We build six-axis handling robots, and most go to rental fleets, where they are driven hard and serviced late.
We need a reducer for one joint: a gear unit between the servo motor and the arm.

1. Volume: 5,000 units a year.
2. Output: 412 N m at 15 rpm, ratio 121.
3. Emergency stops put up to five times that torque through the unit. It must stay whole.
4. The joint has no other bearing. The output takes a tilting moment of 1,666 N m and a thrust of 5,200 N.
5. Lost motion at the output: one arc minute at most.
6. Life: 5,000 hours at rated torque and speed.
7. Room: 210 mm diameter, 85 mm length. Mass: 10.5 kg at most.
8. Housing: 160 H7 bore, 25 mm deep, in a face with sixteen M8 holes on a 175 mm circle.
9. Arm: flat face, 140 mm across, with a 50 mm spigot 4 mm long. Six M14 screws: two opposite each other on an 85 mm circle, and four on a 97 mm circle, 35 degrees to either side of those. A 6 mm pin sits 30 mm from the axis, in line with the first two. The face must clear all fixed parts by 6 mm.
10. Motor: on the axis, behind the housing, 5 N m continuous at 2,000 rpm, with brake. We cut its shaft end to your drawing. Cables run outside the joint.
11. Surroundings: -10 to 60 °C, dust, coolant, any position. Housing and arm close the ends; no grease may escape between turning and fixed parts.
12. Service: it must leave a rusted housing with hand tools, and be rebuildable.
13. Cost aim: 600 euros to make.
14. The maker is a general drive-parts shop with lathes, mills, hobbing, presses, round and flat grinding and hardening. Foundries, forges, moulders, bearing makers, sheet-metal shops and gear grinders supply it.

**Design reasoning**

## What the joint asks of the gears

The output is 412 N m at 15 rpm, or 647 W. The motor turns at 15 × 121 = 1,815 rpm. It needs 412 / 121 = 3.4 N m before losses, and 4.5 N m if I assume 75 per cent efficiency. An emergency stop brings 2,060 N m.

Lost motion decides the mechanism. One arc minute at a radius of 66 mm is only 0.019 mm.

## Three ways to a ratio of 121

| Option, at the brief's limits | Result |
|---|---|
| Two planetary stages | With a 75 mm ring radius and 0.05 mm of tooth play, the last mesh alone loses about 2 arc minutes. Out. |
| One cycloid stage on a central eccentric | It needs 122 pins. On a 75 mm radius their pitch is 3.9 mm, the throw must stay under 0.61 mm, and the eccentric runs at motor speed. Out. |
| Spur gears, then a cycloid stage on cranks | 1 + 36/12 × 40 = 121. The cranks turn at 600 rpm against the carrier, and spur-gear play is divided by 40. Chosen. |

The motor's 12-tooth pinion comes up the centre, since no cables need that space.

## Two cranks, because of the arm's screws

Three cranks would share the load better. But a 59 mm gear pocket centred 36 mm out covers 75 degrees at the outer screws' radius. Three pockets leave gaps of 45 degrees, and each group of M14 holes needs 87. Two pockets leave gaps of 105 degrees, so there are two cranks, 72 mm apart.

## Forces in the cycloid stage

Forty 6 mm pins stand on a 132 mm circle, and 39-lobed discs roll inside them. The throw is 1.25 mm. At 66 / 40 = 1.65 mm the pins' path on the disc would come to a cusp, so the throw must stay well below that; a smaller throw raises the crank forces.

The pins hold 412 × 120/121 = 409 N m, or 204 N m a disc. Each disc pushes sideways with 204 / (40 × 0.00125) = 4.1 kN. Two discs half a turn apart cancel this, but for a couple of 41 N m. A single disc would send 8.2 kN round the main bearings.

The torque also loads each crank with 409 / 0.072 = 5.7 kN, about 2.8 kN per taper bearing. With the turning forces, I estimate 3.25 kN at the front one. A 30202 rated at 16.7 kN then lasts (16.7/3.25)^(10/3) × 10⁶ / (60 × 600) = 6,500 hours. A 15.1 kN bearing would last 4,650 and miss the target, so I specify the sixteen-roller type.

## Carrying the arm without another bearing

Two angular contact rows stand back to back, with ball centres 33 mm apart. At 40 degrees their pressure centres lie 33 + 2 × 64.5 × tan 40° = 141 mm apart, so the tilting moment puts 1,666 / 0.141 = 11.8 kN on each row. Face to face, the spread would be 75 mm and the load 22 kN. A row's static capacity is about 15 × 38 × 8.5² × cos 40° = 32 kN.

The inner raceways are ground into the carrier and rear plate. This saves two rings, which serves the cost aim. It also saves room: the metal between raceway and crank-bearing seat is 6.7 mm, and a 5 mm inner ring would leave 1.7 mm.

A graded spacer between the case's shoulder and the rear outer ring sets 0.03 mm of preload.

## Making carrier and rear plate one body

Six 20 mm posts pass through 23.5 mm holes in the discs. With the discs orbiting by 1.25 mm, 0.5 mm stays free.

About half the torque crosses to the rear plate: 1,030 N m in an emergency. Four M10 screws at 73 N m give about 36.5 kN each. Friction at 0.12 then holds 4 × 36.5 × 0.12 × 42.5 = 745 N m. Two 12 mm dowels take the rest, 285 / 0.085 = 3.4 kN each, or 40 MPa on the 85 mm² left beside their pulling threads. With no friction, and the tilt's 11.8 kN on top, it would be 212 MPa, under a third of a hardened pin's 700 or so.

## Where the arc minute goes

Lobes and grooves take 0.58 arc minutes, roller sets 0.10 and spur gears 0.19 (0.06 mm at 27 mm radius, divided by 40). The splines are pressed and take none. That makes 0.9 at nominal sizes.

Form-grinding holds the hardened lobes to 0.004 mm and the case's grooves to 0.006 mm in position. The shop grinds only rounds and flats, so both jobs go to a gear grinder. Pins sorted in 0.002 mm steps, 0.28 arc minutes each, take up the mean error, but not the scatter.

## Materials and processes at 5,000 a year

| Piece | Material | Process | What it asks of the shape |
|---|---|---|---|
| Case | ductile iron | sand cast, turned, bored, ground | straight grooves, open at both ends |
| Output carrier, rear plate | bearing steel 100Cr6 | forged, machined, raceways induction hardened, ground as a pair | posts and pockets along one axis |
| Cycloid discs | 16MnCr5 | forged, milled, carburised, ground | one shape for both places |
| Crankshafts | 16MnCr5 | forged, turned, hobbed, carburised, ground | wheel and hob run-outs |
| Spur gears | 16MnCr5 | turned from bar, broached, hobbed, carburised | flat faces |
| Ring pins | 100Cr6 | cropped from wire, hardened, ground centreless | plain cylinder |
| Washers, shims, spacer | spring steel | blanked from hardened strip, ground | plain rings |

A cast case and strip rings also serve the cost aim.

## Bought parts and sealing

Bought are the main outer rings with balls, the taper bearings, four 24 × 34 × 10 roller sets, screws, dowels, circlips and the seal. A 135 × 154 × 8 nitrile lip seal closes the running gap. A groove in the rear spigot, 2.7 mm deep, takes a 3.5 mm O-ring against the housing. There are no cables or hoses inside.

## Assembly and service

1. Press the front cups into the carrier and the front main bearing into the case. Lower the case over the carrier.
2. Build cranks, roller sets, discs, washers and cones as a group, with timing marks aligned. Lower it over the posts.
3. Insert the largest pins with which the unit turns freely.
4. Add spacer, rear bearing, rear plate, dowels and screws.
5. Press in the rear cups to a light preload, then fit shims and circlips.
6. Turn the unit over. Fit the seal, lower circlips, gears and upper circlips.

Two M8 jacking threads in the flange push the unit out of its housing. The dowels have pulling threads. In a rebuild, pins, spacer and shims are graded again.

## Check against the brief

The model below still lacks one change, and its release waits for it: the stronger bearings of point 3.

1. **Volume:** to be tested. The processes suit 5,000 a year, but the gear grinder must confirm his capacity.
2. **Output:** ratio met, exactly 121. Rated torque to be tested; I estimate 1,340 MPa on the lobe flanks at nominal sizes and about 1,700 with scatter.
3. **Emergency stop:** not met yet. Roller sets and taper bearings go an estimated 15 per cent past their static ratings, so shallow dents are likely, and a hard-driven rental fleet can't be counted on to keep such stops rare. Both need static ratings at least 30 per cent higher, which leaves 13 per cent over that estimate. Longer rollers should give this, as 9 mm of length is free, but their fit has to be worked out; a wider cup would take from the 6.7 mm of metal beside the main raceway and the 2.5 mm between circlip groove and centre bore. The lobe flanks, at up to 1,700 × √5 = 3,800 MPa, come near a roller bearing's static limit of 4,000, so their case depth must be worked out too. The stop itself is then to be tested.
4. **Tilt and thrust:** to be tested. The balls hold statically: tilt, thrust and preload, simply added, make 11.8 + 5.2 + 8 = 25 kN against 32 kN a row. But posts and screws must also carry the tilt to the rear plate, and bearing life under both loads is open; both are to be worked out before release.
5. **Lost motion:** to be tested on every unit. Nominal is 0.9, but I estimate that one unit in twenty reaches 1.55 at its worst angle. Units over one arc minute are paired anew. Whether that suffices must be calculated from the scatter; if not, lobes and grooves need closer tolerances.
6. **Life:** to be tested. The estimate is 6,500 hours at the weakest crank bearing, if its supplier confirms 16.7 kN.
7. **Room and mass:** met, 190 × 76 mm of 210 × 85, and 9.3 kg of 10.5. The longer bearings of point 3 must stay within the 9 mm and 1.2 kg that are left.
8. **Housing:** met, 160 h7 spigot and sixteen 9 mm holes on a 175 mm circle; the unit reaches 21 mm into the 25 mm bore.
9. **Arm:** met, with M14 holes on 85 and 97 mm circles, a pin hole 30 mm out and a pilot 5 mm deep for the 4 mm spigot. The output face stands 7 mm proud of the case, where 6 is asked. The gear pockets cut the 50 mm pilot bore down to two arcs of 71 degrees, which centre the arm less closely along the line of the cranks.
10. **Motor:** 4.5 of 5 N m at 1,815 rpm; efficiency to be tested. The drawing of its shaft end is still to be made. The gears can be driven backward, so the motor's brake holds the arm.
11. **Surroundings:** to be tested, both sealing and temperature. The gear pockets leave a wall of only 2 mm under the seal's running surface; how round it stays under load has to be worked out.
12. **Service:** to be tested on a rusted housing. Jacking threads, pulling threads and graded parts provide for it.
13. **Cost:** not costed. Integral raceways, the cast case, strip rings and a common disc serve it; outside grinding works against it. Suppliers' prices must be gathered and set against the 600 euros.
14. **Maker:** the shop and its listed suppliers cover the processes in the table; the gear grinder must show on samples that he holds 0.004 and 0.006 mm.

design.py (build123d, millimetres) builds the pieces and their assembly, and ends with product, the parts list, where each made piece names the folder of its shop programs. Its other words: bodies: what moves as one, the first standing still; joins: how the copies of a body hold; joints: a tree, each at 0 in the pose drawn; loops: pins that close a linkage; couples: gears, screws, belts and cables; order: each copy with the way it comes from, and how far; show: about six seconds of the product at work; part_of: the larger machine; yearly: how many are made in a year; spec: the ratings, loads, sizes and flows of such a product; tolerances: datums, sizes and fits that matter, by piece.

FILE: design.py
"""Two-stage cycloidal reducer for a robot joint: 190 mm frame, 412 N m, ratio 121.

The motor's 12-tooth pinion turns two spur gears, each on a crankshaft. The cranks make two
39-lobed discs orbit in a ring of 40 pins, and the discs' slow turn comes back through the cranks
to the carrier. Ratio = 1 + 36 / 12 x 40. The pinion goes on the motor's shaft and is not fitted.
Heights are counted from the rear face; case, carrier and rear plate share that origin on the axis.
"""

import math

from build123d import *


LENGTH = 76
EDGE = 0.8  # chamfer of the case's outer edges
LEAD = 0.5  # chamfer of bores, holes and shaft ends
BREAK = 0.3  # chamfer of small edges
CORNER_R = 1  # inside corners of carrier and rear plate
DRILL_POINT = 140

# Cycloid stage
PINS = 40
LOBES = PINS - 1
PIN_D = 6
PIN_GRADE = 0.002  # pins are sorted in such steps from 5.988 to 6.006; each step is 0.28 arcmin of backlash
PIN_CIRCLE_R = 66
THROW = 1.25
CRANK_R = 36
# The lobes are form-ground after hardening, by an outside gear grinder, as the shop has no machine for it
# With the pins home in their grooves, the two corrections leave 0.011 of room at tips and roots, and 0.004 on the working flanks.
PIN_RADIUS_CORRECTION = -0.012
PIN_CIRCLE_CORRECTION = -0.02
# Backlash in arcmin: lobes and grooves 0.58, roller sets 0.10, spur gears 0.19, splines and cups none; 0.9 in all
ROOT_SHARE = 0.04  # of a lobe's pitch, where the flank is an arc
STAGE_Z, STAGE_W = 33, 20  # middle and width of the room between the main bearings
STAGE_LOW, STAGE_HIGH = STAGE_Z - STAGE_W / 2, STAGE_Z + STAGE_W / 2
PIN_L = STAGE_W - 0.2
DISC_W = STAGE_W / 2 - 0.1
DISC_RELIEF_D, DISC_RELIEF = 112, 0.5
DISC_CENTRE_D = 31
POST_HOLE_D = 23.5
MARK_R, MARK_D = 58.5, 2  # a dot on each face of a disc, at the root that lies in line with the cranks; and one on the rear plate

# Case: spigots 160 h7, bolt circle 175 for M8
FLANGE_D, FLANGE_LOW, FLANGE_HIGH = 190, 21, 45
SPIGOT_D, CASE_LOW, CASE_HIGH = 160, 8, 69
BOLTS, BOLT_CIRCLE_R, BOLT_HOLE_D, BOLT_LEAD = 16, 87.5, 9, 0.4
BOLT_PITCH = 360 / BOLTS
JACK_ANGLE, JACK_CLEAR_D, JACK_CLEAR_DEPTH = -1.5 * BOLT_PITCH, 8.5, 10
JACK_M, JACK_DRILL = 8, 6.8  # a jacking screw enters by the plain mouth, and its thread runs out through the rear face
CASE_PIN_ANGLE, CASE_PIN_D = 7.5 * BOLT_PITCH, 7
CASE_PIN_DEPTH = 12
O_RING_LOW, O_RING_W, O_RING_D = 11, 5, 154.6  # groove for the joint's O-ring, AS568-258
GROOVE_D = PIN_D + 0.006  # the pins turn in their grooves; these are reamed small, and form-ground by the lobes' outside grinder

# Main bearings: angular contact, back to back, the inner raceways ground into carrier and rear plate
MAIN_OD, MAIN_W, MAIN_BORE, MAIN_MOUTH_D = 146, 11, 126, 140.6
MAIN_SEAT_D = MAIN_OD - 0.045  # 146 N6
SEAT_CORNER_R = 0.4  # at most: the grinding wheel's corner, which the spacer and the rings' chamfers clear
BALLS, BALL_D, BALL_CIRCLE_R, BALL_Z = 38, 8.5, 64.5, 6  # BALL_Z: from the outer ring's thick face
CONTACT_ANGLE = 40
RACE_R = 0.52 * BALL_D
RACE_OFFSET = RACE_R - BALL_D / 2  # from a ball's centre to the raceway's, along the line of contact
RACE_CIRCLE_R = BALL_CIRCLE_R + RACE_OFFSET * math.cos(math.radians(CONTACT_ANGLE))
RACE_Z = BALL_Z - RACE_OFFSET * math.sin(math.radians(CONTACT_ANGLE))
RACE_WRAP = 75  # from the raceway's bottom up to its shoulder
CAGE = [(60.8, 0.5), (62.4, 0.5), (62.4, 2.4), (68.6, 9.5), (68.6, 12), (66.6, 12), (60.8, 3.8)]
CAGE_DIMPLE_D = 1.2
MAIN_PRELOAD = 0.03  # along the axis, over both rows: about 8 kN
SPACER_OD, SPACER_T, SPACER_GRADE = 145, 1, 0.005  # above the rear ring; ground in such steps from 0.9 to 1.1, to set the preload
RING_FACE = {1: STAGE_HIGH, -1: STAGE_LOW - SPACER_T}  # thick faces of the front and the rear outer ring

# Lip seal 135 x 154 x 8, a size made for reducers, in a 154 H8 seat
SEAL_OD, SEAL_HIGH = 154, 68
SEAL_W = 8
SEAL_SEAT_D = SEAL_OD
SEAL_OVERSIZE, LIP_UNDERSIZE = 0.3, 0.8  # of the rubber's diameters when free
SEAL_CHANNEL, SEAL_CHANNEL_DEPTH = (71.6, 74), 0.4
SEAL_PADS, SEAL_PAD_L, SEAL_PAD_ANGLE = 12, 4.8, 12.5

# Output carrier: pilot bore 50 H7, six M14
OUTPUT_D = 135
CARRIER_LOW = STAGE_HIGH + 2
CARRIER_NECK = 57  # where the full diameter starts, above the balls
CENTRE_D = 30
PILOT_D, PILOT_DEPTH = 50, 5
RECESS_D, POCKET_D, POCKET_DEPTH = 47, 59, 15
POCKET_FLOOR = LENGTH - POCKET_DEPTH
LOAD_M, LOAD_DRILL = 14, 12
LOAD_MIDDLE_R, LOAD_OUTER_R, LOAD_SPREAD = 42.5, 48.5, 35
LOAD_DEPTH, LOAD_DRILL_DEPTH = 20, 24
INDEX_R, INDEX_D = 30, 6
INDEX_DEPTH = 10
POST_CIRCLE_R, POST_SPREAD = 42.5, 40
POST_D, POST_ROOT_R = 20, 1
CUP_SHOULDER_D = 30

# Rear plate
PLATE_HIGH = STAGE_LOW - 2
PLATE_RIM_D, PLATE_RIM_H, PLATE_D = 124, 6, 128
PLATE_RECESS_D, PLATE_RECESS = 110, 2
SCREW_M, SCREW_DRILL, SCREW_HOLE_D = 10, 8.5, 11  # ISO 4762, class 12.9, tightened to 73 N m with thread lock
SCREW_HEAD_D, SCREW_HEAD_H, SCREW_KEY = 16, 10, 8
SCREW_SEAT, COUNTERBORE_D, COUNTERBORE_R = 13, 18, 0.5
SCREW_L, SCREW_DEPTH, SCREW_DRILL_DEPTH = 25, 20, 24
DOWEL_D, DOWEL_LOW, DOWEL_THREAD = 12, 9, 6  # ISO 8735
DOWEL_L, DOWEL_DEPTH = 30, 21
DOWEL_HOLE_D = DOWEL_D + 0.005  # at most: a light drive fit on every m6 dowel, which its own thread can pull

# Taper roller bearing 30202 (ISO 355), of the high-capacity type for reducer cranks
TAPER_BORE, TAPER_OD, TAPER_T, CONE_W, CUP_W, TAPER_CORNER = 15, 35, 11.75, 11, 10, 0.6
TAPER_ROLLERS, TAPER_ROLLER_D = 16, 4.7
TAPER_ANGLE, TAPER_LEAN = 13, 11  # of the cup's raceway and of the rollers' axes
TAPER_APEX, TAPER_S = -58, 65  # where these meet on the axis, and from there to a roller's middle
CUP_SEAT_D = TAPER_OD - 0.028  # 35 N6, in line through carrier and rear plate: no cup has play

# Washers, shims and rings
WASHER_OD, WASHER_ID, WASHER_T = 30, 15.2, 1
SHIM_OD, SHIM_ID, SHIM_T = 34.8, 29, 1  # ground in grades, to preload the crank bearings
REAR_CUP_Z = STAGE_LOW - WASHER_T - TAPER_T
FRONT_CUP_Z = STAGE_HIGH + WASHER_T + TAPER_T
BORE_CLIP_T, BORE_CLIP_GROOVE_D, BORE_CLIP_SLOT = 1.5, 37, 1.6  # DIN 472, 35 x 1.5
BORE_CLIP_Z, BORE_CLIP_ANGLE = REAR_CUP_Z - SHIM_T - BORE_CLIP_T, 145
CLIP_T, CLIP_GROOVE_D, CLIP_SLOT, CLIP_LAND = 1, 13.4, 1.1, 0.9  # DIN 471, 14 x 1

# Spur gear and spline
PRESSURE_ANGLE = 20
GEAR_TEETH, GEAR_MODULE, GEAR_SHIFT, GEAR_BACKLASH, GEAR_D = 36, 1.5, -0.5, 0.06, 55
GEAR_LOW, GEAR_W = 63.5, 7
GEAR_MARK_R = 22  # a dot underneath, to be put in line with the crankshaft's timing mark
SPLINE_TEETH, SPLINE_MODULE, SPLINE_SHIFT, SPLINE_D = 10, 1.25, 1, 14  # stub involute teeth; their tips are the shaft of the DIN 471 14 x 1 circlips
SPLINE_GRIP = 0.02  # the hub's grooves are so much narrower than the teeth; gears and shafts are gauged and paired after hardening
HUB_MINOR_D, HUB_MAJOR_D = 12.8, 14.8

# Crankshaft, from its rear end; the front eccentric, a spline tooth and the timing mark lie on +x
CRANK_LOW = STAGE_LOW - WASHER_T - CONE_W
CRANK_L = 64
JOURNAL_D = TAPER_BORE + 0.015  # 15 m5
ECCENTRIC_D, ECCENTRIC_W, NECK_D = 24, 9.5, 20
RELIEF_R, RELIEF_DEPTH = 0.5, 0.3  # round grooves where the grinding wheel runs out
CAM_LOW, CAM_HIGH = STAGE_LOW - CRANK_LOW, STAGE_HIGH - CRANK_LOW
CLIP_GROOVES = (GEAR_LOW - CLIP_SLOT - CRANK_LOW, GEAR_LOW + GEAR_W - CRANK_LOW)  # the lower one
SPLINE_LOW = CLIP_GROOVES[0] - CLIP_LAND
WAIST_D, WAIST_L, HOB_ROOM = 11.5, 3.5, 8.5  # below the spline, where the hob runs out
JOURNAL_HIGH = SPLINE_LOW - HOB_ROOM
RELIEFS = [(TAPER_BORE / 2 - RELIEF_DEPTH, CAM_LOW - RELIEF_R), (NECK_D / 2, (CAM_LOW + CAM_HIGH) / 2),
           (TAPER_BORE / 2 - RELIEF_DEPTH, CAM_HIGH + RELIEF_R), (WAIST_D / 2, SPLINE_LOW - RELIEF_R)]
CENTRE_HOLE_D, CENTRE_CONE_D, CENTRE_HOLE_DEPTH = 2, 4.25, 4.5  # DIN 332 A
TIMING_R, TIMING_D = 5, 1.2

# Roller sets 24 x 34 x 10
ROLLERS, ROLLER_D, ROLLER_L, ROLLER_CAGE_W = 17, 5, 8, 9.9
CRANK_BORE_D = ECCENTRIC_D + 2 * ROLLER_D
ROLLER_PLAY = 0.001  # across the bore, on average; it comes off the rollers, which are bought in grades of 0.001

CASE_ANGLE = BOLT_PITCH / 2
OUTPUT_ANGLE = -52.4
CRANK_ANGLE = (PINS * CASE_ANGLE - LOBES * OUTPUT_ANGLE + 180) % 360

ON_BASE = (Align.CENTER, Align.CENTER, Align.MIN)


def polar(radius, angle):
    return radius * math.cos(math.radians(angle)), radius * math.sin(math.radians(angle))


BOLT_POINTS = [polar(BOLT_CIRCLE_R, k * BOLT_PITCH) for k in range(BOLTS)]
JACK_POINTS = [polar(BOLT_CIRCLE_R, JACK_ANGLE + half) for half in (0, 180)]
CASE_PIN_POINT = polar(BOLT_CIRCLE_R, CASE_PIN_ANGLE)
PIN_POINTS = [polar(PIN_CIRCLE_R, k * 360 / PINS) for k in range(PINS)]
CRANK_POINTS = [(CRANK_R, 0), (-CRANK_R, 0)]
DOWEL_POINTS = [(0, POST_CIRCLE_R), (0, -POST_CIRCLE_R)]
SCREW_POINTS = [polar(POST_CIRCLE_R, side + way * POST_SPREAD) for side in (90, 270) for way in (-1, 1)]
POST_POINTS = [polar(POST_CIRCLE_R, side + way * POST_SPREAD) for side in (90, 270) for way in (-1, 0, 1)]
LOAD_POINTS = [polar(LOAD_OUTER_R if way else LOAD_MIDDLE_R, side + way * LOAD_SPREAD) for side in (90, 270) for way in (-1, 0, 1)]
INDEX_POINT = (0, INDEX_R)


def point_length(d, angle=DRILL_POINT):
    return d / 2 / math.tan(math.radians(angle / 2))


def turned(outline):
    """A solid of revolution about z. Each corner is (radius, z) or (radius, z, chamfer)."""
    with BuildPart(mode=Mode.PRIVATE) as body:
        with BuildSketch(Plane.XZ) as section:
            Polygon(*chamfered(outline), align=None)
        revolve(section.sketch, Axis.Z)
    return body.part


def chamfered(outline):
    """The outline's points, with each chamfer cut off its corner."""
    points = []
    for k, corner in enumerate(outline):
        if len(corner) == 2:
            points.append(corner)
            continue
        for other in (outline[k - 1], outline[(k + 1) % len(outline)]):
            share = corner[2] / math.dist(corner[:2], other[:2])
            points.append((corner[0] + share * (other[0] - corner[0]), corner[1] + share * (other[1] - corner[1])))
    return points


def bore(d, mouth, end, lead=LEAD, far_lead=0.0, point=False):
    """The room of a hole along z, from its chamfered mouth to a floor, a drill's point or a second mouth."""
    r, way = d / 2, math.copysign(1, end - mouth)
    near = [(r + lead, mouth), (r, mouth + way * lead)] if lead else [(r, mouth)]
    far = [(r, end - way * far_lead), (r + far_lead, end)] if far_lead else [(r, end)]
    return turned([(0, mouth), *near, *far, (0, end + way * point * point_length(d))])


def circles_at(part, radius, z):
    return [edge for edge in part.edges().filter_by(GeomType.CIRCLE).filter_by_position(Axis.Z, z, z) if math.isclose(edge.radius, radius)]


def pocket(d, mouth, floor, lead=BREAK, corner=CORNER_R):
    """The room of a round pocket, with a fillet at its floor."""
    with BuildPart(mode=Mode.PRIVATE) as room:
        add(bore(d, mouth, floor, lead))
        fillet(circles_at(room, d / 2, floor), corner)
    return room.part


def race_point(way, angle):
    """The inner raceway at that angle from its bottom; it stands half the preload into its balls."""
    across, along = polar(RACE_R, angle)
    return RACE_CIRCLE_R - across, RING_FACE[way] + way * (RACE_Z - MAIN_PRELOAD / 2 + along)


def raceway(way):
    """Bottom, middle and shoulder of the inner raceway: way is 1 on the carrier, -1 on the rear plate."""
    return [race_point(way, share * RACE_WRAP) for share in (0, 0.5, 1)]


def case_outline():
    spigot, flange, seat, seal = SPIGOT_D / 2, FLANGE_D / 2, MAIN_SEAT_D / 2, SEAL_SEAT_D / 2
    return [
        (seat, CASE_LOW, LEAD), (spigot, CASE_LOW, EDGE),
        (spigot, O_RING_LOW), (O_RING_D / 2, O_RING_LOW), (O_RING_D / 2, O_RING_LOW + O_RING_W), (spigot, O_RING_LOW + O_RING_W),
        (spigot, FLANGE_LOW), (flange, FLANGE_LOW, EDGE), (flange, FLANGE_HIGH, EDGE), (spigot, FLANGE_HIGH),
        (spigot, CASE_HIGH, EDGE), (seal, CASE_HIGH, BREAK), (seal, SEAL_HIGH - SEAL_W), (seat, SEAL_HIGH - SEAL_W, LEAD),
        (seat, STAGE_HIGH), (PIN_CIRCLE_R, STAGE_HIGH), (PIN_CIRCLE_R, STAGE_LOW), (seat, STAGE_LOW),
    ]


def make_case():
    with BuildPart() as case:
        add(turned(case_outline()))
        fillet([edge for z in (STAGE_LOW, STAGE_HIGH) for edge in circles_at(case, MAIN_SEAT_D / 2, z)], SEAT_CORNER_R)
        with Locations(*PIN_POINTS):
            add(bore(GROOVE_D, STAGE_LOW, STAGE_HIGH, BREAK), mode=Mode.SUBTRACT)
        with Locations(*BOLT_POINTS):
            add(bore(BOLT_HOLE_D, FLANGE_LOW, FLANGE_HIGH, BOLT_LEAD, BOLT_LEAD), mode=Mode.SUBTRACT)
        with Locations(*JACK_POINTS):
            add(bore(JACK_CLEAR_D, FLANGE_HIGH, FLANGE_HIGH - JACK_CLEAR_DEPTH, BOLT_LEAD, point=True), mode=Mode.SUBTRACT)
            add(bore(JACK_M, FLANGE_LOW, FLANGE_HIGH, BREAK), mode=Mode.SUBTRACT)
        with Locations(CASE_PIN_POINT):
            add(bore(CASE_PIN_D, FLANGE_HIGH, FLANGE_HIGH - CASE_PIN_DEPTH, BREAK, point=True), mode=Mode.SUBTRACT)
    return case.part


def make_output_carrier():
    bottom, middle, shoulder = raceway(1)
    with BuildPart() as carrier:
        with BuildSketch(Plane.XZ):
            with BuildLine():
                ThreePointArc(bottom, middle, shoulder)
                Polyline(*chamfered([
                    shoulder, (BALL_CIRCLE_R, shoulder[1] + 1), (BALL_CIRCLE_R, CARRIER_NECK), (OUTPUT_D / 2, CARRIER_NECK, LEAD), (OUTPUT_D / 2, LENGTH, LEAD),
                    (0, LENGTH), (0, CARRIER_LOW), (bottom[0], CARRIER_LOW, LEAD), bottom]))
            make_face()
        revolve(axis=Axis.Z)
        fillet(circles_at(carrier, BALL_CIRCLE_R, CARRIER_NECK), CORNER_R)
        # six posts that reach through the discs to the rear plate
        with Locations(*POST_POINTS):
            add(turned([(0, PLATE_HIGH), (POST_D / 2, PLATE_HIGH, LEAD), (POST_D / 2, CARRIER_LOW), (0, CARRIER_LOW)]))
        fillet(circles_at(carrier, POST_D / 2, CARRIER_LOW), POST_ROOT_R)
        # pilot, recess and the way for the pinion
        add(bore(PILOT_D, LENGTH, LENGTH - PILOT_DEPTH), mode=Mode.SUBTRACT)
        add(pocket(RECESS_D, LENGTH - PILOT_DEPTH, POCKET_FLOOR), mode=Mode.SUBTRACT)
        add(bore(CENTRE_D, POCKET_FLOOR, CARRIER_LOW, far_lead=LEAD), mode=Mode.SUBTRACT)
        # gear pockets and the seats of the front cups
        with Locations(*CRANK_POINTS):
            add(pocket(POCKET_D, LENGTH, POCKET_FLOOR), mode=Mode.SUBTRACT)
            add(bore(CUP_SEAT_D, CARRIER_LOW, FRONT_CUP_Z), mode=Mode.SUBTRACT)
            add(bore(CUP_SHOULDER_D, POCKET_FLOOR, FRONT_CUP_Z, 0), mode=Mode.SUBTRACT)
        with Locations(*LOAD_POINTS):
            add(bore(LOAD_M, LENGTH, LENGTH - LOAD_DEPTH, BREAK), mode=Mode.SUBTRACT)
            add(bore(LOAD_DRILL, LENGTH, LENGTH - LOAD_DRILL_DEPTH, 0, point=True), mode=Mode.SUBTRACT)
        with Locations(INDEX_POINT):
            add(bore(INDEX_D, LENGTH, LENGTH - INDEX_DEPTH, point=True), mode=Mode.SUBTRACT)
        with Locations(*SCREW_POINTS):
            add(bore(SCREW_M, PLATE_HIGH, PLATE_HIGH + SCREW_DEPTH, BREAK), mode=Mode.SUBTRACT)
            add(bore(SCREW_DRILL, PLATE_HIGH, PLATE_HIGH + SCREW_DRILL_DEPTH, 0, point=True), mode=Mode.SUBTRACT)
        with Locations(*DOWEL_POINTS):
            add(bore(DOWEL_HOLE_D, PLATE_HIGH, PLATE_HIGH + DOWEL_DEPTH, point=True), mode=Mode.SUBTRACT)
    return carrier.part


def make_rear_plate():
    bottom, middle, shoulder = raceway(-1)
    with BuildPart() as plate:
        with BuildSketch(Plane.XZ):
            with BuildLine():
                ThreePointArc(bottom, middle, shoulder)
                Polyline(*chamfered([
                    shoulder, (PLATE_D / 2, shoulder[1] - 1), (PLATE_D / 2, PLATE_RIM_H, LEAD), (PLATE_RIM_D / 2, PLATE_RIM_H), (PLATE_RIM_D / 2, 0, LEAD),
                    (0, 0), (0, PLATE_HIGH), (bottom[0], PLATE_HIGH, LEAD), bottom]))
            make_face()
        revolve(axis=Axis.Z)
        fillet(circles_at(plate, PLATE_RIM_D / 2, PLATE_RIM_H), CORNER_R)
        add(bore(PLATE_RECESS_D, 0, PLATE_RECESS), mode=Mode.SUBTRACT)
        add(bore(CENTRE_D, PLATE_RECESS, PLATE_HIGH, far_lead=LEAD), mode=Mode.SUBTRACT)
        # seats of the rear cups, with their circlip grooves
        with Locations(*CRANK_POINTS):
            add(bore(CUP_SEAT_D, PLATE_RECESS, PLATE_HIGH, far_lead=LEAD), mode=Mode.SUBTRACT)
            with Locations((0, 0, BORE_CLIP_Z)):
                Cylinder(BORE_CLIP_GROOVE_D / 2, BORE_CLIP_SLOT, align=ON_BASE, mode=Mode.SUBTRACT)
        with Locations(*SCREW_POINTS):
            add(pocket(COUNTERBORE_D, PLATE_RECESS, SCREW_SEAT, LEAD, COUNTERBORE_R), mode=Mode.SUBTRACT)
            add(bore(SCREW_HOLE_D, PLATE_HIGH, SCREW_SEAT, BREAK), mode=Mode.SUBTRACT)
        with Locations(*DOWEL_POINTS):
            add(bore(DOWEL_HOLE_D, PLATE_RECESS, PLATE_HIGH, far_lead=BREAK), mode=Mode.SUBTRACT)
        with Locations(INDEX_POINT):
            add(bore(INDEX_D, PLATE_RECESS, PLATE_RECESS + INDEX_DEPTH, point=True), mode=Mode.SUBTRACT)
        # match mark, on the side of the carrier's pin hole: the two are ground as a pair and stay together
        with Locations((0, MARK_R)):
            Cone(MARK_D / 2, 0, MARK_D / 2, align=ON_BASE, mode=Mode.SUBTRACT)
    return plate.part


def lobe_point(angle):
    """The disc's flank where it meets a pin at that angle: a shortened epicycloid, moved in by the pin's radius. A root lies on +x."""
    circle = Vector(polar(PIN_CIRCLE_R + PIN_CIRCLE_CORRECTION, angle))
    orbit = Vector(polar(THROW, PINS * angle))
    outward = (circle - orbit * PINS).normalized()
    flank = circle - orbit - outward * (PIN_D / 2 + PIN_RADIUS_CORRECTION)
    return flank.X, flank.Y


def make_cycloid_disc():
    pitch = 360 / LOBES
    root = ROOT_SHARE * pitch / 2
    with BuildPart() as disc:
        with BuildSketch():
            with BuildLine():
                for at in (k * pitch for k in range(LOBES)):
                    ThreePointArc(*[lobe_point(at + way * root) for way in (-1, 0, 1)])
                    Spline(*[lobe_point(at + root + (pitch - 2 * root) * (1 - math.cos(math.pi * k / 24)) / 2) for k in range(25)])
            make_face()
        extrude(amount=DISC_W)
        add(bore(DISC_RELIEF_D, 0, DISC_RELIEF, 0), mode=Mode.SUBTRACT)
        add(bore(DISC_RELIEF_D, DISC_W, DISC_W - DISC_RELIEF, 0), mode=Mode.SUBTRACT)
        for d, points in ((DISC_CENTRE_D, [(0, 0)]), (CRANK_BORE_D, CRANK_POINTS), (POST_HOLE_D, POST_POINTS)):
            with Locations(*points):
                add(bore(d, DISC_RELIEF, DISC_W - DISC_RELIEF, BREAK, BREAK), mode=Mode.SUBTRACT)
        # timing marks
        with Locations(Pos(MARK_R, 0, 0), Pos(MARK_R, 0, DISC_W) * Rot(180, 0, 0)):
            Cone(MARK_D / 2, 0, MARK_D / 2, align=ON_BASE, mode=Mode.SUBTRACT)
    return disc.part


def make_ring_pin():
    with BuildPart() as pin:
        Cylinder(PIN_D / 2, PIN_L, align=ON_BASE)
        chamfer(pin.edges().filter_by(GeomType.CIRCLE), BREAK)
    return pin.part


def tooth_half_angle(radius, teeth, module, shift, thinner):
    """Half the angle that an involute tooth takes at that radius."""
    pressure = math.radians(PRESSURE_ANGLE)
    there = math.acos(min(1, module * teeth / 2 * math.cos(pressure) / radius))
    at_pitch = (math.pi / 2 + 2 * shift * math.tan(pressure) - thinner / module) / teeth
    return math.degrees(at_pitch + math.tan(pressure) - pressure - math.tan(there) + there)


def hobbed_outline(teeth, module, shift, tip_d, backlash):
    """Involute teeth, the first on +x, with round roots."""
    root = module * (teeth / 2 - 1.25 + shift)
    form = max(module * teeth / 2 * math.cos(math.radians(PRESSURE_ANGLE)), root + 0.35 * module)
    flank = [(r, tooth_half_angle(r, teeth, module, shift, backlash)) for r in (form, (form + tip_d / 2) / 2, tip_d / 2)]
    pitch = 360 / teeth
    gap = pitch / 2 - flank[0][1]
    with BuildSketch(mode=Mode.PRIVATE) as outline:
        with BuildLine():
            for at in (k * pitch for k in range(teeth)):
                ThreePointArc(*[polar(r, at - half) for r, half in flank])
                ThreePointArc(*[polar(tip_d / 2, at + way * flank[2][1]) for way in (-1, 0, 1)])
                ThreePointArc(*[polar(r, at + half) for r, half in flank[::-1]])
                Spline(*[polar(root + rise * (form - root), at + pitch / 2 + across * gap) for across, rise in ((-1, 1), (-0.72, 0.25), (0, 0), (0.72, 0.25), (1, 1))])
        make_face()
    return outline.sketch


def hub_flank(steps=2):
    """One flank of a groove in the gear's splined hub, from the bore outward: (radius, half angle)."""
    radii = [(HUB_MINOR_D + k * (HUB_MAJOR_D - HUB_MINOR_D) / steps) / 2 for k in range(steps + 1)]
    return [(r, tooth_half_angle(r, SPLINE_TEETH, SPLINE_MODULE, SPLINE_SHIFT, SPLINE_GRIP)) for r in radii]


def make_spur_gear():
    flank, pitch = hub_flank(), 360 / SPLINE_TEETH
    with BuildPart() as gear:
        # a tooth gap is timed to the hub's groove on +x
        extrude(hobbed_outline(GEAR_TEETH, GEAR_MODULE, GEAR_SHIFT, GEAR_D, GEAR_BACKLASH).rotate(Axis.Z, 180 / GEAR_TEETH), GEAR_W, dir=(0, 0, 1))
        with BuildSketch():
            with BuildLine():
                for at in (k * pitch for k in range(SPLINE_TEETH)):
                    ThreePointArc(*[polar(r, at - half) for r, half in flank])
                    ThreePointArc(*[polar(HUB_MAJOR_D / 2, at + way * flank[2][1]) for way in (-1, 0, 1)])
                    ThreePointArc(*[polar(r, at + half) for r, half in flank[::-1]])
                    ThreePointArc(*[polar(HUB_MINOR_D / 2, at + a) for a in (flank[0][1], pitch / 2, pitch - flank[0][1])])
            make_face()
        extrude(amount=GEAR_W, mode=Mode.SUBTRACT)
        add(bore(HUB_MINOR_D, 0, GEAR_W, BREAK, BREAK), mode=Mode.SUBTRACT)
        with Locations((GEAR_MARK_R, 0)):
            add(bore(TIMING_D, 0, BREAK, 0, point=True), mode=Mode.SUBTRACT)
    return gear.part


def make_crankshaft():
    journal, waist, spline, neck = JOURNAL_D / 2, WAIST_D / 2, SPLINE_D / 2, NECK_D / 2 + RELIEF_R
    with BuildPart() as crank:
        add(turned([(0, 0), (journal, 0, LEAD), (journal, CAM_LOW), (neck, CAM_LOW), (neck, CAM_HIGH), (journal, CAM_HIGH), (journal, JOURNAL_HIGH),
                    (waist, SPLINE_LOW - WAIST_L), (waist, SPLINE_LOW - RELIEF_R), (spline, SPLINE_LOW - RELIEF_R), (spline, CRANK_L, LEAD), (0, CRANK_L)]))
        with Locations((-THROW, 0, CAM_LOW), (THROW, 0, CAM_HIGH - ECCENTRIC_W)):
            add(turned([(0, 0), (ECCENTRIC_D / 2, 0, BREAK), (ECCENTRIC_D / 2, ECCENTRIC_W, BREAK), (0, ECCENTRIC_W)]))
        with BuildSketch(Plane.XZ):
            for floor, z in RELIEFS:
                with Locations((floor + ECCENTRIC_D / 4, z)):
                    SlotOverall(ECCENTRIC_D / 2, 2 * RELIEF_R)
        revolve(axis=Axis.Z, mode=Mode.SUBTRACT)
        with BuildSketch(Plane.XY.offset(SPLINE_LOW - RELIEF_R)):
            Circle(SPLINE_D)
            add(hobbed_outline(SPLINE_TEETH, SPLINE_MODULE, SPLINE_SHIFT, JOURNAL_D, 0), mode=Mode.SUBTRACT)
        extrude(amount=CRANK_L, mode=Mode.SUBTRACT)
        for low in CLIP_GROOVES:
            add(turned([(CLIP_GROOVE_D / 2, low), (SPLINE_D, low), (SPLINE_D, low + CLIP_SLOT), (CLIP_GROOVE_D / 2, low + CLIP_SLOT)]), mode=Mode.SUBTRACT)
        cone = point_length(CENTRE_CONE_D - CENTRE_HOLE_D, 60)
        for end, way in ((0, 1), (CRANK_L, -1)):
            add(turned([(0, end), (CENTRE_CONE_D / 2, end), (CENTRE_HOLE_D / 2, end + way * cone), (CENTRE_HOLE_D / 2, end + way * CENTRE_HOLE_DEPTH),
                        (0, end + way * (CENTRE_HOLE_DEPTH + point_length(CENTRE_HOLE_D)))]), mode=Mode.SUBTRACT)
        with Locations((TIMING_R, 0)):
            add(bore(TIMING_D, CRANK_L, CRANK_L - BREAK, 0, point=True), mode=Mode.SUBTRACT)
    return crank.part


def flat_ring(outer, inner, thickness):
    with BuildPart() as ring:
        with BuildSketch():
            Circle(outer / 2)
            Circle(inner / 2, mode=Mode.SUBTRACT)
        extrude(amount=thickness)
    return ring.part


def make_thrust_washer():
    return flat_ring(WASHER_OD, WASHER_ID, WASHER_T)


def make_crank_shim():
    return flat_ring(SHIM_OD, SHIM_ID, SHIM_T)


def make_main_bearing_spacer():
    return flat_ring(SPACER_OD, MAIN_BORE, SPACER_T)


# Bought parts


def make_main_bearing_ring():
    r, z = 2 * BALL_CIRCLE_R - RACE_CIRCLE_R, 2 * BALL_Z - RACE_Z  # the raceway's centre
    groove = [(MAIN_BORE / 2, z - math.sqrt(RACE_R**2 - (r - MAIN_BORE / 2) ** 2)), (r, z - RACE_R), (r + RACE_R, z)]
    with BuildPart() as ring:
        with BuildSketch(Plane.XZ):
            with BuildLine():
                ThreePointArc(*groove)
                Polyline(*chamfered([groove[2], (MAIN_MOUTH_D / 2, MAIN_W), (MAIN_OD / 2, MAIN_W, BREAK), (MAIN_OD / 2, 0, EDGE), (MAIN_BORE / 2, 0), groove[0]]))
            make_face()
        revolve(axis=Axis.Z)
    return ring.part


def make_main_bearing_balls():
    with BuildPart() as balls:
        add(turned(CAGE))
        with Locations((0, 0, BALL_Z)):
            with PolarLocations(BALL_CIRCLE_R, BALLS, 180 / BALLS):
                Sphere(BALL_D / 2, rotation=(90, 0, 0))
        (outer, rim), (inner, _) = CAGE[4:6]
        with BuildSketch(Plane.XY.offset(rim)):
            with PolarLocations((outer + inner) / 2, BALLS // 2):
                Circle(CAGE_DIMPLE_D / 2)
        extrude(amount=-BREAK, mode=Mode.SUBTRACT)
    return balls.part


def make_taper_cup():
    slope = math.tan(math.radians(TAPER_ANGLE))
    with BuildPart() as cup:
        Cylinder(TAPER_OD / 2, CUP_W, align=ON_BASE)
        fillet(cup.edges().filter_by(GeomType.CIRCLE).sort_by(Axis.Z)[0], TAPER_CORNER)
        Cone(0.04 - TAPER_APEX * slope, 0.04 + (CUP_W - TAPER_APEX) * slope, CUP_W, align=ON_BASE, mode=Mode.SUBTRACT)
    return cup.part


def make_taper_cone():
    half = math.radians(TAPER_ANGLE - TAPER_LEAN)
    slope = math.tan(math.radians(TAPER_LEAN) - half)
    long = 0.68 * CONE_W
    low, high = TAPER_T - 0.87 * CONE_W, TAPER_T - 0.19 * CONE_W  # the raceway lies between two ribs
    r_low, r_high = (low - TAPER_APEX) * slope + 0.05, (high - TAPER_APEX) * slope + 0.05
    small_rib, large_rib = r_low + 0.12 * TAPER_ROLLER_D, r_high + 0.35 * TAPER_ROLLER_D
    cage, sheet = (TAPER_BORE + TAPER_OD) / 4 + 0.2 * TAPER_ROLLER_D, 0.12 * TAPER_ROLLER_D
    flare = 0.41 * CONE_W * math.tan(math.radians(TAPER_LEAN))
    with BuildPart() as cone:
        with Locations((0, 0, (low + high) / 2)):
            Cone(cage - flare, cage + flare, 0.82 * CONE_W)
            Cone(cage - flare - sheet, cage + flare - sheet, 0.82 * CONE_W, mode=Mode.SUBTRACT)
        # the cage's flange covers the rollers' small ends
        with BuildSketch(Plane.XY.offset((low + high) / 2 - 0.41 * CONE_W)):
            Circle(cage - flare - sheet / 2)
            Circle(small_rib + sheet, mode=Mode.SUBTRACT)
        extrude(amount=sheet)
        with Locations(*[Rot(0, 0, 360 * k / TAPER_ROLLERS) * Pos(0, 0, TAPER_APEX) * Rot(0, TAPER_LEAN, 0) * Pos(0, 0, TAPER_S) for k in range(TAPER_ROLLERS)]):
            Cone((TAPER_S - long / 2) * math.tan(half), (TAPER_S + long / 2) * math.tan(half), long)
        add(turned([(TAPER_BORE / 2, TAPER_T - CONE_W), (small_rib, TAPER_T - CONE_W), (small_rib, low), (r_low, low), (r_high, high),
                    (large_rib, high), (large_rib, TAPER_T), (TAPER_BORE / 2, TAPER_T, TAPER_CORNER)]))
    return cone.part


def make_roller_set():
    middle = (ECCENTRIC_D + ROLLER_D) / 2
    with BuildPart() as rollers:
        Cylinder(middle + 0.3 * ROLLER_D, ROLLER_CAGE_W)
        Cylinder(middle - 0.3 * ROLLER_D, ROLLER_CAGE_W, mode=Mode.SUBTRACT)
        with PolarLocations(middle, ROLLERS):
            Cylinder((ROLLER_D - ROLLER_PLAY / 2) / 2, ROLLER_L)
    return rollers.part


def make_lip_seal():
    shaft, outer, lip = OUTPUT_D / 2, (SEAL_OD + SEAL_OVERSIZE) / 2, (OUTPUT_D - LIP_UNDERSIZE) / 2
    with BuildPart() as seal:
        # air side up: dust lip, main lip, and the open side toward the grease
        add(turned([
            (outer, 0, LEAD), (outer, SEAL_W, EDGE), (shaft + 2.6, SEAL_W), (shaft + 2.3, SEAL_W - 0.7), (shaft + 1.7, SEAL_W - 0.7), (shaft, SEAL_W - 0.2),
            (shaft, SEAL_W - 0.6), (shaft + 1.6, SEAL_W - 2.2), (lip, 2.4), (lip, 2), (shaft + 1.6, 0.5), (shaft + 3, 0.5), (shaft + 2.6, 3.6),
            (shaft + 3, SEAL_W - 2.4), (outer - 2.2, SEAL_W - 2.4), (outer - 2.2, 0)]))
        with Locations((0, 0, 2.6)):
            Torus(shaft + 3, 0.8)  # garter spring
        with BuildSketch(Plane.XY.offset(SEAL_W)):
            Circle(SEAL_CHANNEL[1])
            Circle(SEAL_CHANNEL[0], mode=Mode.SUBTRACT)
            with PolarLocations(sum(SEAL_CHANNEL) / 2 + 0.6, SEAL_PADS):
                Rectangle(SEAL_CHANNEL[1] - SEAL_CHANNEL[0], SEAL_PAD_L, mode=Mode.SUBTRACT)
        extrude(amount=-SEAL_CHANNEL_DEPTH, mode=Mode.SUBTRACT)
    return seal.part


def make_carrier_screw():
    with BuildPart() as screw:
        add(turned([(0, -SCREW_L), (SCREW_M / 2, -SCREW_L, 0.6), (SCREW_M / 2, 0), (SCREW_HEAD_D / 2, 0), (SCREW_HEAD_D / 2, SCREW_HEAD_H, 1), (0, SCREW_HEAD_H)]))
        with BuildSketch(Plane.XY.offset(SCREW_HEAD_H)):
            RegularPolygon(SCREW_KEY / 2, 6, major_radius=False)
        extrude(amount=-0.55 * SCREW_HEAD_H, mode=Mode.SUBTRACT)
    return screw.part


def make_dowel():
    r = (DOWEL_D + 0.015) / 2  # m6
    with BuildPart() as dowel:
        add(turned([(0, 0), (r, 0, LEAD), (r, DOWEL_L - 2), (r - 0.5, DOWEL_L), (0, DOWEL_L)]))
        add(bore(DOWEL_THREAD, 0, 2 * DOWEL_THREAD, point=True), mode=Mode.SUBTRACT)
    return dowel.part


def make_gear_circlip():
    inner, back, lug, lug_w, gap, eye = CLIP_GROOVE_D / 2, 2.1, 3.5, 3.4, 3.3, 1.7
    across = (gap + lug_w) / 2
    with BuildPart() as ring:
        with BuildSketch() as flat:
            with Locations((0, 0.2 * back)):
                Circle(inner + 0.8 * back)  # the ring thins toward its lugs, on -y
            with Locations((-across, -0.6 * inner), (across, -0.6 * inner)):
                Rectangle(lug_w, inner + lug, align=(Align.CENTER, Align.MAX))
            Circle(inner + lug, mode=Mode.INTERSECT)
            Circle(inner, mode=Mode.SUBTRACT)
            Rectangle(gap, inner + 2 * lug, align=(Align.CENTER, Align.MAX), mode=Mode.SUBTRACT)
            fillet(flat.vertices(), 0.15 * back)
            down = math.sqrt((inner + lug - eye) ** 2 - across**2)
            with Locations((-across, -down), (across, -down)):
                Circle(eye / 2, mode=Mode.SUBTRACT)
        extrude(amount=CLIP_T)
    return ring.part


def make_bore_circlip():
    outer, back, lug, gap, eye = BORE_CLIP_GROOVE_D / 2, 3.4, 5.4, 6.8, 2.5
    reach, across = outer - lug + eye, gap / 2 + eye
    turn = math.asin(across / reach)
    with BuildPart() as ring:
        with BuildSketch() as flat:
            Circle(outer + back)
            with Locations((0, -0.2 * back)):
                Circle(outer - 0.8 * back, mode=Mode.SUBTRACT)  # the ring thins toward its lugs, on -y
            with Locations(Rot(0, 0, math.degrees(turn)) * Pos(-gap / 4, -outer)):
                Rectangle(2 * eye + gap / 2, 2 * lug)
            mirror(about=Plane.YZ)
            Circle(outer, mode=Mode.INTERSECT)
            Rectangle(gap, 2 * outer, align=(Align.CENTER, Align.MAX), mode=Mode.SUBTRACT)
            fillet(flat.vertices(), 0.2 * back)
            with Locations(*[(side * across, -reach * math.cos(turn)) for side in (-1, 1)]):
                Circle(eye / 2, mode=Mode.SUBTRACT)
        extrude(amount=BORE_CLIP_T)
    return ring.part

# Places
CASE, CARRIER, FLIP = Rot(0, 0, CASE_ANGLE), Rot(0, 0, OUTPUT_ANGLE), Rot(180, 0, 0)
CRANK_AXES = [polar(CRANK_R, OUTPUT_ANGLE + half) for half in (0, 180)]
CRANKS = [Pos(*axis) * Rot(0, 0, CRANK_ANGLE) for axis in CRANK_AXES]
FRONT_Z, REAR_Z = STAGE_Z + STAGE_W / 4, STAGE_Z - STAGE_W / 4  # middles of the two discs

if __name__ == "__main__":
    disc, pin, crankshaft, gear = make_cycloid_disc(), make_ring_pin(), make_crankshaft(), make_spur_gear()
    main_ring, main_balls, cup, cone = make_main_bearing_ring(), make_main_bearing_balls(), make_taper_cup(), make_taper_cone()
    rollers, washer, shim = make_roller_set(), make_thrust_washer(), make_crank_shim()
    gear_clip, bore_clip, screw, dowel = make_gear_circlip(), make_bore_circlip(), make_carrier_screw(), make_dowel()
    main_places = [Pos(0, 0, RING_FACE[1]), Pos(0, 0, RING_FACE[-1]) * FLIP]
    taper_places = [crank * place for place in (Pos(0, 0, FRONT_CUP_Z) * FLIP, Pos(0, 0, REAR_CUP_Z)) for crank in CRANKS]
    assembly = Compound(children=[
        CASE * make_case(),  # Case-1
        CARRIER * make_output_carrier(),  # Output carrier-1
        CARRIER * make_rear_plate(),  # Rear plate-1
        *[CASE * Pos(*at, STAGE_Z - PIN_L / 2) * pin for at in PIN_POINTS],  # Ring pin
        Pos(*polar(THROW, CRANK_ANGLE), FRONT_Z - DISC_W / 2) * Rot(0, 0, OUTPUT_ANGLE + 180) * disc,  # Cycloid disc-1
        Pos(*polar(-THROW, CRANK_ANGLE), REAR_Z - DISC_W / 2) * Rot(0, 0, OUTPUT_ANGLE) * disc,  # Cycloid disc-2
        *[crank * Pos(0, 0, CRANK_LOW) * crankshaft for crank in CRANKS],  # Crankshaft
        *[crank * Pos(0, 0, GEAR_LOW) * gear for crank in CRANKS],  # Spur gear
        *[crank * Pos(0, 0, z) * Rot(0, 0, 90) * gear_clip for z in (GEAR_LOW + GEAR_W, GEAR_LOW - CLIP_T) for crank in CRANKS],  # Gear circlip
        *[crank * Pos(x, 0, z) * rollers for x, z in ((THROW, FRONT_Z), (-THROW, REAR_Z)) for crank in CRANKS],  # Roller set
        *[crank * Pos(0, 0, z) * washer for z in (STAGE_HIGH, STAGE_LOW - WASHER_T) for crank in CRANKS],  # Thrust washer
        *[place * cone for place in taper_places],  # Taper bearing cone
        *[place * cup for place in taper_places],  # Taper bearing cup
        *[crank * Pos(0, 0, REAR_CUP_Z - SHIM_T) * shim for crank in CRANKS],  # Crank shim
        *[CARRIER * Pos(*at, BORE_CLIP_Z) * Rot(0, 0, BORE_CLIP_ANGLE) * bore_clip for at in CRANK_POINTS],  # Bore circlip
        *[place * main_ring for place in main_places],  # Main bearing outer ring
        *[place * main_balls for place in main_places],  # Main bearing balls
        Pos(0, 0, RING_FACE[-1]) * make_main_bearing_spacer(),  # Main bearing spacer-1
        *[CARRIER * Pos(*at, SCREW_SEAT) * FLIP * screw for at in SCREW_POINTS],  # Carrier screw
        *[CARRIER * Pos(*at, DOWEL_LOW) * dowel for at in DOWEL_POINTS],  # Dowel
        Pos(0, 0, SEAL_HIGH - SEAL_W) * Rot(0, 0, SEAL_PAD_ANGLE) * make_lip_seal(),  # Lip seal-1
    ])


def copies(name, *numbers):
    return [f"{name}-{n}" for n in numbers]


def eccentric(crank, way, z):
    """The middle of a crank's front (way 1) or rear (way -1) eccentric."""
    return [axis + offset for axis, offset in zip(CRANK_AXES[crank], polar(way * THROW, CRANK_ANGLE))] + [z]


def crank_body(n):
    return [f"Crankshaft-{n}", f"Spur gear-{n}"] + [c for name in ("Gear circlip", "Roller set", "Thrust washer", "Taper bearing cone") for c in copies(name, n, n + 2)]


UP, DOWN = [0, 0, 1], [0, 0, -1]
RATED_TORQUE, RATED_TILT, RATED_THRUST = 412, 1666, 5200  # N m at 15 rpm, N m, N
TILT_ARM = 500
# Zones of position, which together decide the pins' grade
GROOVE_POSITION, GROOVE_RA = 0.006, 0.4  # pin grooves, as ground from the main bearings' seats
SEAT_POSITION = 0.01  # the front main bearing's seat, from the rear one; the discs, midway, see half of it
RACE_POSITION = 0.01  # inner raceways, each named by the land that one wheel grinds with it; their heights hold 0.02, which the spacer makes up
CRANK_POSITION = 0.01  # cranks' seats and bores, and the dowel holes
THROW_POSITION = 0.007  # eccentrics and journals
LOBE_PROFILE, LOBE_RA = 0.004, 0.4  # the whole of every flank, from the disc's two bores; each lobe is named by its root
MAIN_BEARING = "angular contact ball bearing without inner ring, 120.5 x 146 x 11, 40 degrees"
TAPER_BEARING = f"taper roller bearing 30202, 15 x 35 x 11.75, high-capacity type for reducer cranks, {TAPER_ROLLERS} rollers"


def carrier_half(way, *more):
    """Tolerances of the carrier (way 1) or the rear plate (-1). Datums: the face on which they meet, the raceway's ground land, a dowel hole."""
    land = [race_point(way, 0)[0], 0, RING_FACE[way] + way * 4]
    dowels = [[DOWEL_HOLE_D / 2, y, PLATE_HIGH + way * 5] for _, y in DOWEL_POINTS]
    seats = [[x, CUP_SEAT_D / 2, STAGE_Z + way * (STAGE_W / 2 + 7)] for x, _ in CRANK_POINTS]
    return {"general": "ISO 2768-mK", "datums": [[POST_D / 2 - 2, POST_CIRCLE_R, PLATE_HIGH], land, dowels[0]], "features": [
        {"at": land, "size": "js5", "position": RACE_POSITION, "ra": 0.2},  # and the raceway
        *[{"at": at, "size": [-0.005, 0], "position": CRANK_POSITION} for at in dowels],
        *[{"at": at, "size": "H6", "position": CRANK_POSITION, "ra": 0.4} for at in seats], *more]}


product = {
    "name": "Cycloidal robot joint reducer, 412 N m, ratio 121",
    "yearly": 5000,
    "part_of": "industrial robot joint",
    "pieces": {
        "Case": {"folder": "case", "material": "ductile iron", "finish": "bright steel"},
        "Output carrier": {"folder": "output_carrier", "material": "bearing steel 100Cr6", "finish": "bright steel"},
        "Rear plate": {"folder": "rear_plate", "material": "bearing steel 100Cr6", "finish": "bright steel"},
        "Cycloid disc": {"folder": "cycloid_disc", "material": "case-hardening steel 16MnCr5", "finish": "ground steel"},
        "Crankshaft": {"folder": "crankshaft", "material": "case-hardening steel 16MnCr5", "finish": "dark grey steel"},
        "Spur gear": {"folder": "spur_gear", "material": "case-hardening steel 16MnCr5", "finish": "ground steel"},
        "Ring pin": {"folder": "ring_pin", "material": "bearing steel 100Cr6", "finish": "ground steel"},
        "Thrust washer": {"folder": "thrust_washer", "material": "spring steel", "finish": "ground steel"},
        "Crank shim": {"folder": "crank_shim", "material": "spring steel", "finish": "ground steel"},
        "Main bearing spacer": {"folder": "main_bearing_spacer", "material": "spring steel", "finish": "ground steel"},
        "Main bearing outer ring": {"bought": MAIN_BEARING, "material": "bearing steel 100Cr6", "finish": "ground steel", "grams": 185},
        "Main bearing balls": {"bought": MAIN_BEARING, "material": "steel balls in a polyamide cage", "finish": "dark steel", "grams": 104},
        "Taper bearing cup": {"bought": TAPER_BEARING, "material": "bearing steel 100Cr6", "finish": "ground steel", "grams": 16},
        "Taper bearing cone": {"bought": TAPER_BEARING, "material": "bearing steel 100Cr6 ring and rollers, pressed steel cage", "finish": "ground steel", "grams": 36},
        "Roller set": {"bought": f"needle roller bearing, cage assembly for reducer cranks, {ECCENTRIC_D} x {CRANK_BORE_D} x 10, {ROLLERS} rollers", "material": "bearing steel 100Cr6 rollers in a steel cage", "finish": "bright steel", "grams": 26},
        "Lip seal": {"bought": "rotary shaft seal 135 x 154 x 8, type AS, nbr", "material": "rubber NBR", "finish": "black rubber", "grams": 62},
        "Carrier screw": {"bought": f"ISO4762 M{SCREW_M}x{SCREW_L}", "finish": "blackened steel"},
        "Dowel": {"bought": "hardened dowel pin 12 m6 x 30 with pulling thread, steel, ISO 8735", "material": "hardened steel, 60 HRC", "finish": "ground steel", "grams": 23},
        "Gear circlip": {"bought": "shaft circlip DIN 471 14 x 1, groove 13.4 x 1.1", "material": "spring steel", "finish": "blackened spring steel", "grams": 0.7},
        "Bore circlip": {"bought": "bore circlip DIN 472 35 x 1.5, groove 37 x 1.6", "material": "spring steel", "finish": "blackened spring steel", "grams": 3.3},
    },
    "bodies": {
        "case": ["Case-1", "Lip seal-1", "Main bearing spacer-1", *copies("Main bearing outer ring", 1, 2), *copies("Ring pin", *range(1, PINS + 1))],
        "carrier": ["Output carrier-1", "Rear plate-1", *copies("Carrier screw", 1, 2, 3, 4), *copies("Dowel", 1, 2), *copies("Main bearing balls", 1, 2),
                    *copies("Taper bearing cup", 1, 2, 3, 4), *copies("Crank shim", 1, 2), *copies("Bore circlip", 1, 2)],
        "crank 1": crank_body(1),
        "crank 2": crank_body(2),
        "front disc": ["Cycloid disc-1"],
        "rear disc": ["Cycloid disc-2"],
    },
    "joins": [
        *[[part, "Case-1", "press"] for part in ("Lip seal-1", *copies("Main bearing outer ring", 1, 2))],
        *[[part, "Output carrier-1", "press"] for part in copies("Taper bearing cup", 1, 2) + copies("Dowel", 1, 2)],
        *[[part, "Rear plate-1", "press"] for part in copies("Taper bearing cup", 3, 4) + copies("Dowel", 1, 2)],
        *[[part, "Rear plate-1", "snap"] for part in copies("Bore circlip", 1, 2)],
        *[[part, f"Crankshaft-{n}", "snap"] for n in (1, 2) for part in copies("Gear circlip", n, n + 2)],
        *[[part, f"Crankshaft-{n}", "press"] for n in (1, 2) for part in copies("Taper bearing cone", n, n + 2) + copies("Spur gear", n)],
    ],
    "joints": [
        {"name": "output", "type": "hinge", "on": "case", "moves": "carrier", "at": [0, 0, STAGE_Z], "axis": UP},
        {"name": "crank 1", "type": "hinge", "on": "carrier", "moves": "crank 1", "at": [*CRANK_AXES[0], STAGE_Z], "axis": UP},
        {"name": "crank 2", "type": "hinge", "on": "carrier", "moves": "crank 2", "at": [*CRANK_AXES[1], STAGE_Z], "axis": UP},
        {"name": "front disc", "type": "hinge", "on": "crank 1", "moves": "front disc", "at": eccentric(0, 1, FRONT_Z), "axis": UP},
        {"name": "rear disc", "type": "hinge", "on": "crank 1", "moves": "rear disc", "at": eccentric(0, -1, REAR_Z), "axis": UP},
    ],
    "loops": [
        {"between": ["front disc", "crank 2"], "at": eccentric(1, 1, FRONT_Z), "axis": UP},
        {"between": ["rear disc", "crank 2"], "at": eccentric(1, -1, REAR_Z), "axis": UP},
    ],
    "couples": [
        {"follows": "crank 1", "drive": "output", "ratio": -PINS, "between": ["Cycloid disc-1", "Case-1"]},
        # the discs keep the second crank in step with the first, through its roller sets and not by teeth
        {"follows": "crank 2", "drive": "output", "ratio": -PINS, "between": ["Roller set-2", "Cycloid disc-1"]},
    ],
    "order": [
        {"put": ["Output carrier-1"]},
        {"put": copies("Taper bearing cup", 1, 2), "from": DOWN, "travel": 40},
        # the front ring is pressed into the case first, so that no press force goes through the balls
        {"group": "case and front bearing", "steps": [
            {"put": ["Case-1"]},
            {"put": ["Main bearing outer ring-1", "Main bearing balls-1"], "from": UP, "travel": 30},
        ]},
        {"put": ["@case and front bearing"], "from": DOWN, "travel": 55},
        # the discs' dots lie at opposite cranks, and both cranks' marks point the same way; this is checked before the cones go on
        {"group": "cranks and discs", "steps": [
            {"put": ["Cycloid disc-1"]},
            {"put": copies("Roller set", 1, 2), "from": DOWN, "travel": 15},
            {"put": copies("Crankshaft", 1, 2), "from": DOWN, "travel": 45},
            {"put": copies("Roller set", 3, 4), "from": DOWN, "travel": 25},
            {"put": ["Cycloid disc-2"], "from": DOWN, "travel": 25},
            {"put": copies("Thrust washer", 1, 2), "from": UP, "travel": 35},
            {"put": copies("Taper bearing cone", 1, 2), "from": UP, "travel": 35},
            {"put": copies("Thrust washer", 3, 4), "from": DOWN, "travel": 15},
            {"put": copies("Taper bearing cone", 3, 4), "from": DOWN, "travel": 15},
        ]},
        {"put": ["@cranks and discs"], "from": DOWN, "travel": 70},
        # the pins' grade is worked out from the gauged grooves and lobes: the largest at which the unit turns freely
        {"put": copies("Ring pin", *range(1, PINS + 1)), "from": DOWN, "travel": 40},
        # the spacer's grade is the gap between the rings, gauged on their raceways, less the case's shoulders, plus MAIN_PRELOAD
        {"put": ["Main bearing spacer-1"], "from": DOWN, "travel": 20},
        {"put": ["Main bearing outer ring-2", "Main bearing balls-2"], "from": DOWN, "travel": 20},
        {"put": ["Rear plate-1"], "from": DOWN, "travel": 20},
        {"put": copies("Dowel", 1, 2), "from": DOWN, "travel": 42},
        {"put": copies("Carrier screw", 1, 2, 3, 4), "from": DOWN, "travel": 42},
        # the rear cups are pressed to a light preload while the cranks are turned; the shims fill the gap that is left
        {"put": copies("Taper bearing cup", 3, 4), "from": DOWN, "travel": 25},
        {"put": copies("Crank shim", 1, 2), "from": DOWN, "travel": 15},
        {"put": copies("Bore circlip", 1, 2), "from": DOWN, "travel": 15},
        {"put": ["Lip seal-1"], "from": UP, "travel": 20},
        {"put": copies("Gear circlip", 3, 4), "from": UP, "travel": 18},
        # the cranks' rear ends stand on anvils, so that no press force goes through their bearings
        {"put": copies("Spur gear", 1, 2), "from": UP, "travel": 18},
        {"put": copies("Gear circlip", 1, 2), "from": UP, "travel": 10},
    ],
    "show": [{"move": {"output": 9}, "seconds": 2}, {"move": {"output": 90}, "seconds": 4, "steady": True}],
    "tolerances": {
        "Case": {"general": "ISO 2768-mK", "datums": [[MAIN_SEAT_D / 2 - 2, 0, STAGE_LOW], [MAIN_SEAT_D / 2, 0, STAGE_LOW - 5]],
                 "features": [{"at": [SPIGOT_D / 2, 0, z], "size": "h7", "position": 0.03} for z in (FLANGE_LOW - 2, FLANGE_HIGH + 10)]
                 + [{"at": [MAIN_SEAT_D / 2, 0, STAGE_LOW - 5], "size": "H6", "ra": 0.4},
                    {"at": [MAIN_SEAT_D / 2, 0, STAGE_HIGH + 5], "size": "H6", "position": SEAT_POSITION, "ra": 0.4}]
                 + [{"at": [*polar(PIN_CIRCLE_R + GROOVE_D / 2, k * 360 / PINS), STAGE_Z], "size": "H5", "position": GROOVE_POSITION, "ra": GROOVE_RA} for k in range(PINS)]
                 + [{"at": [MAIN_SEAT_D / 2 - 2, 0, STAGE_HIGH], "place": 0.01}, {"at": [*polar(BOLT_CIRCLE_R, BOLT_PITCH / 2), FLANGE_LOW], "place": 0.05},
                    {"at": [SEAL_SEAT_D / 2, 0, SEAL_HIGH - 4], "size": "H8"}]},
        "Output carrier": carrier_half(1, {"at": [0, PILOT_D / 2, LENGTH - 2], "size": "H7", "position": 0.03},
                                       {"at": [OUTPUT_D / 2, 0, LENGTH - 5], "size": "h6", "position": 0.03, "ra": 0.4}),
        "Rear plate": carrier_half(-1),
        "Cycloid disc": {"general": "ISO 2768-fH", "datums": [[0, MARK_R, 0], *[[x, CRANK_BORE_D / 2, DISC_W / 2] for x, _ in CRANK_POINTS]],
                         "features": [{"at": [x, CRANK_BORE_D / 2, DISC_W / 2], "size": "H5", "position": CRANK_POSITION, "ra": 0.2} for x, _ in CRANK_POINTS]
                         + [{"at": [*lobe_point(k * 360 / LOBES), DISC_W / 2], "position": LOBE_PROFILE, "ra": LOBE_RA} for k in range(LOBES)]
                         + [{"at": [0, MARK_R, DISC_W], "place": 0.01}]},
        "Crankshaft": {"general": "ISO 2768-fH", "datums": [[NECK_D / 2 - 1, 0, CAM_LOW], [JOURNAL_D / 2, 0, CAM_LOW / 2]],
                       "features": [{"at": [way * (THROW + ECCENTRIC_D / 2), 0, STAGE_Z - CRANK_LOW + way * STAGE_W / 4], "size": "h5", "position": THROW_POSITION, "ra": 0.2} for way in (-1, 1)]
                       + [{"at": [JOURNAL_D / 2, 0, z], "size": "h5", "position": THROW_POSITION} for z in (CAM_LOW / 2, CAM_HIGH + 5)]},
        "Ring pin": {"datums": [[0, 0, 0]], "features": [{"at": [PIN_D / 2, 0, PIN_L / 2], "size": [-PIN_GRADE / 2, PIN_GRADE / 2], "ra": 0.2}, {"at": [0, 0, PIN_L], "place": 0.05}]},
        "Main bearing spacer": {"datums": [[PIN_CIRCLE_R, 0, 0]], "features": [{"at": [PIN_CIRCLE_R, 0, SPACER_T], "place": SPACER_GRADE / 2, "ra": 0.4}]},
        "together": [["Output carrier", "Rear plate"]],
    },
    "spec": {
        "size": [FLANGE_D, FLANGE_D, LENGTH], "grams": 9300, "celsius": [-10, 60],
        "mates": [["Case-1", f"PCD {2 * BOLT_CIRCLE_R:g}"], ["Output carrier-1", f"M{LOAD_M}"]],
        "loads": [{"joint": "output", "newton_metres": RATED_TORQUE},
                  {"on": "Output carrier-1", "newtons": RATED_THRUST, "way": DOWN, "at": [0, 0, LENGTH]},
                  {"on": "Output carrier-1", "newtons": 1000 * RATED_TILT / TILT_ARM, "way": [1, 0, 0], "at": [0, 0, STAGE_Z + TILT_ARM]}],
    },
}
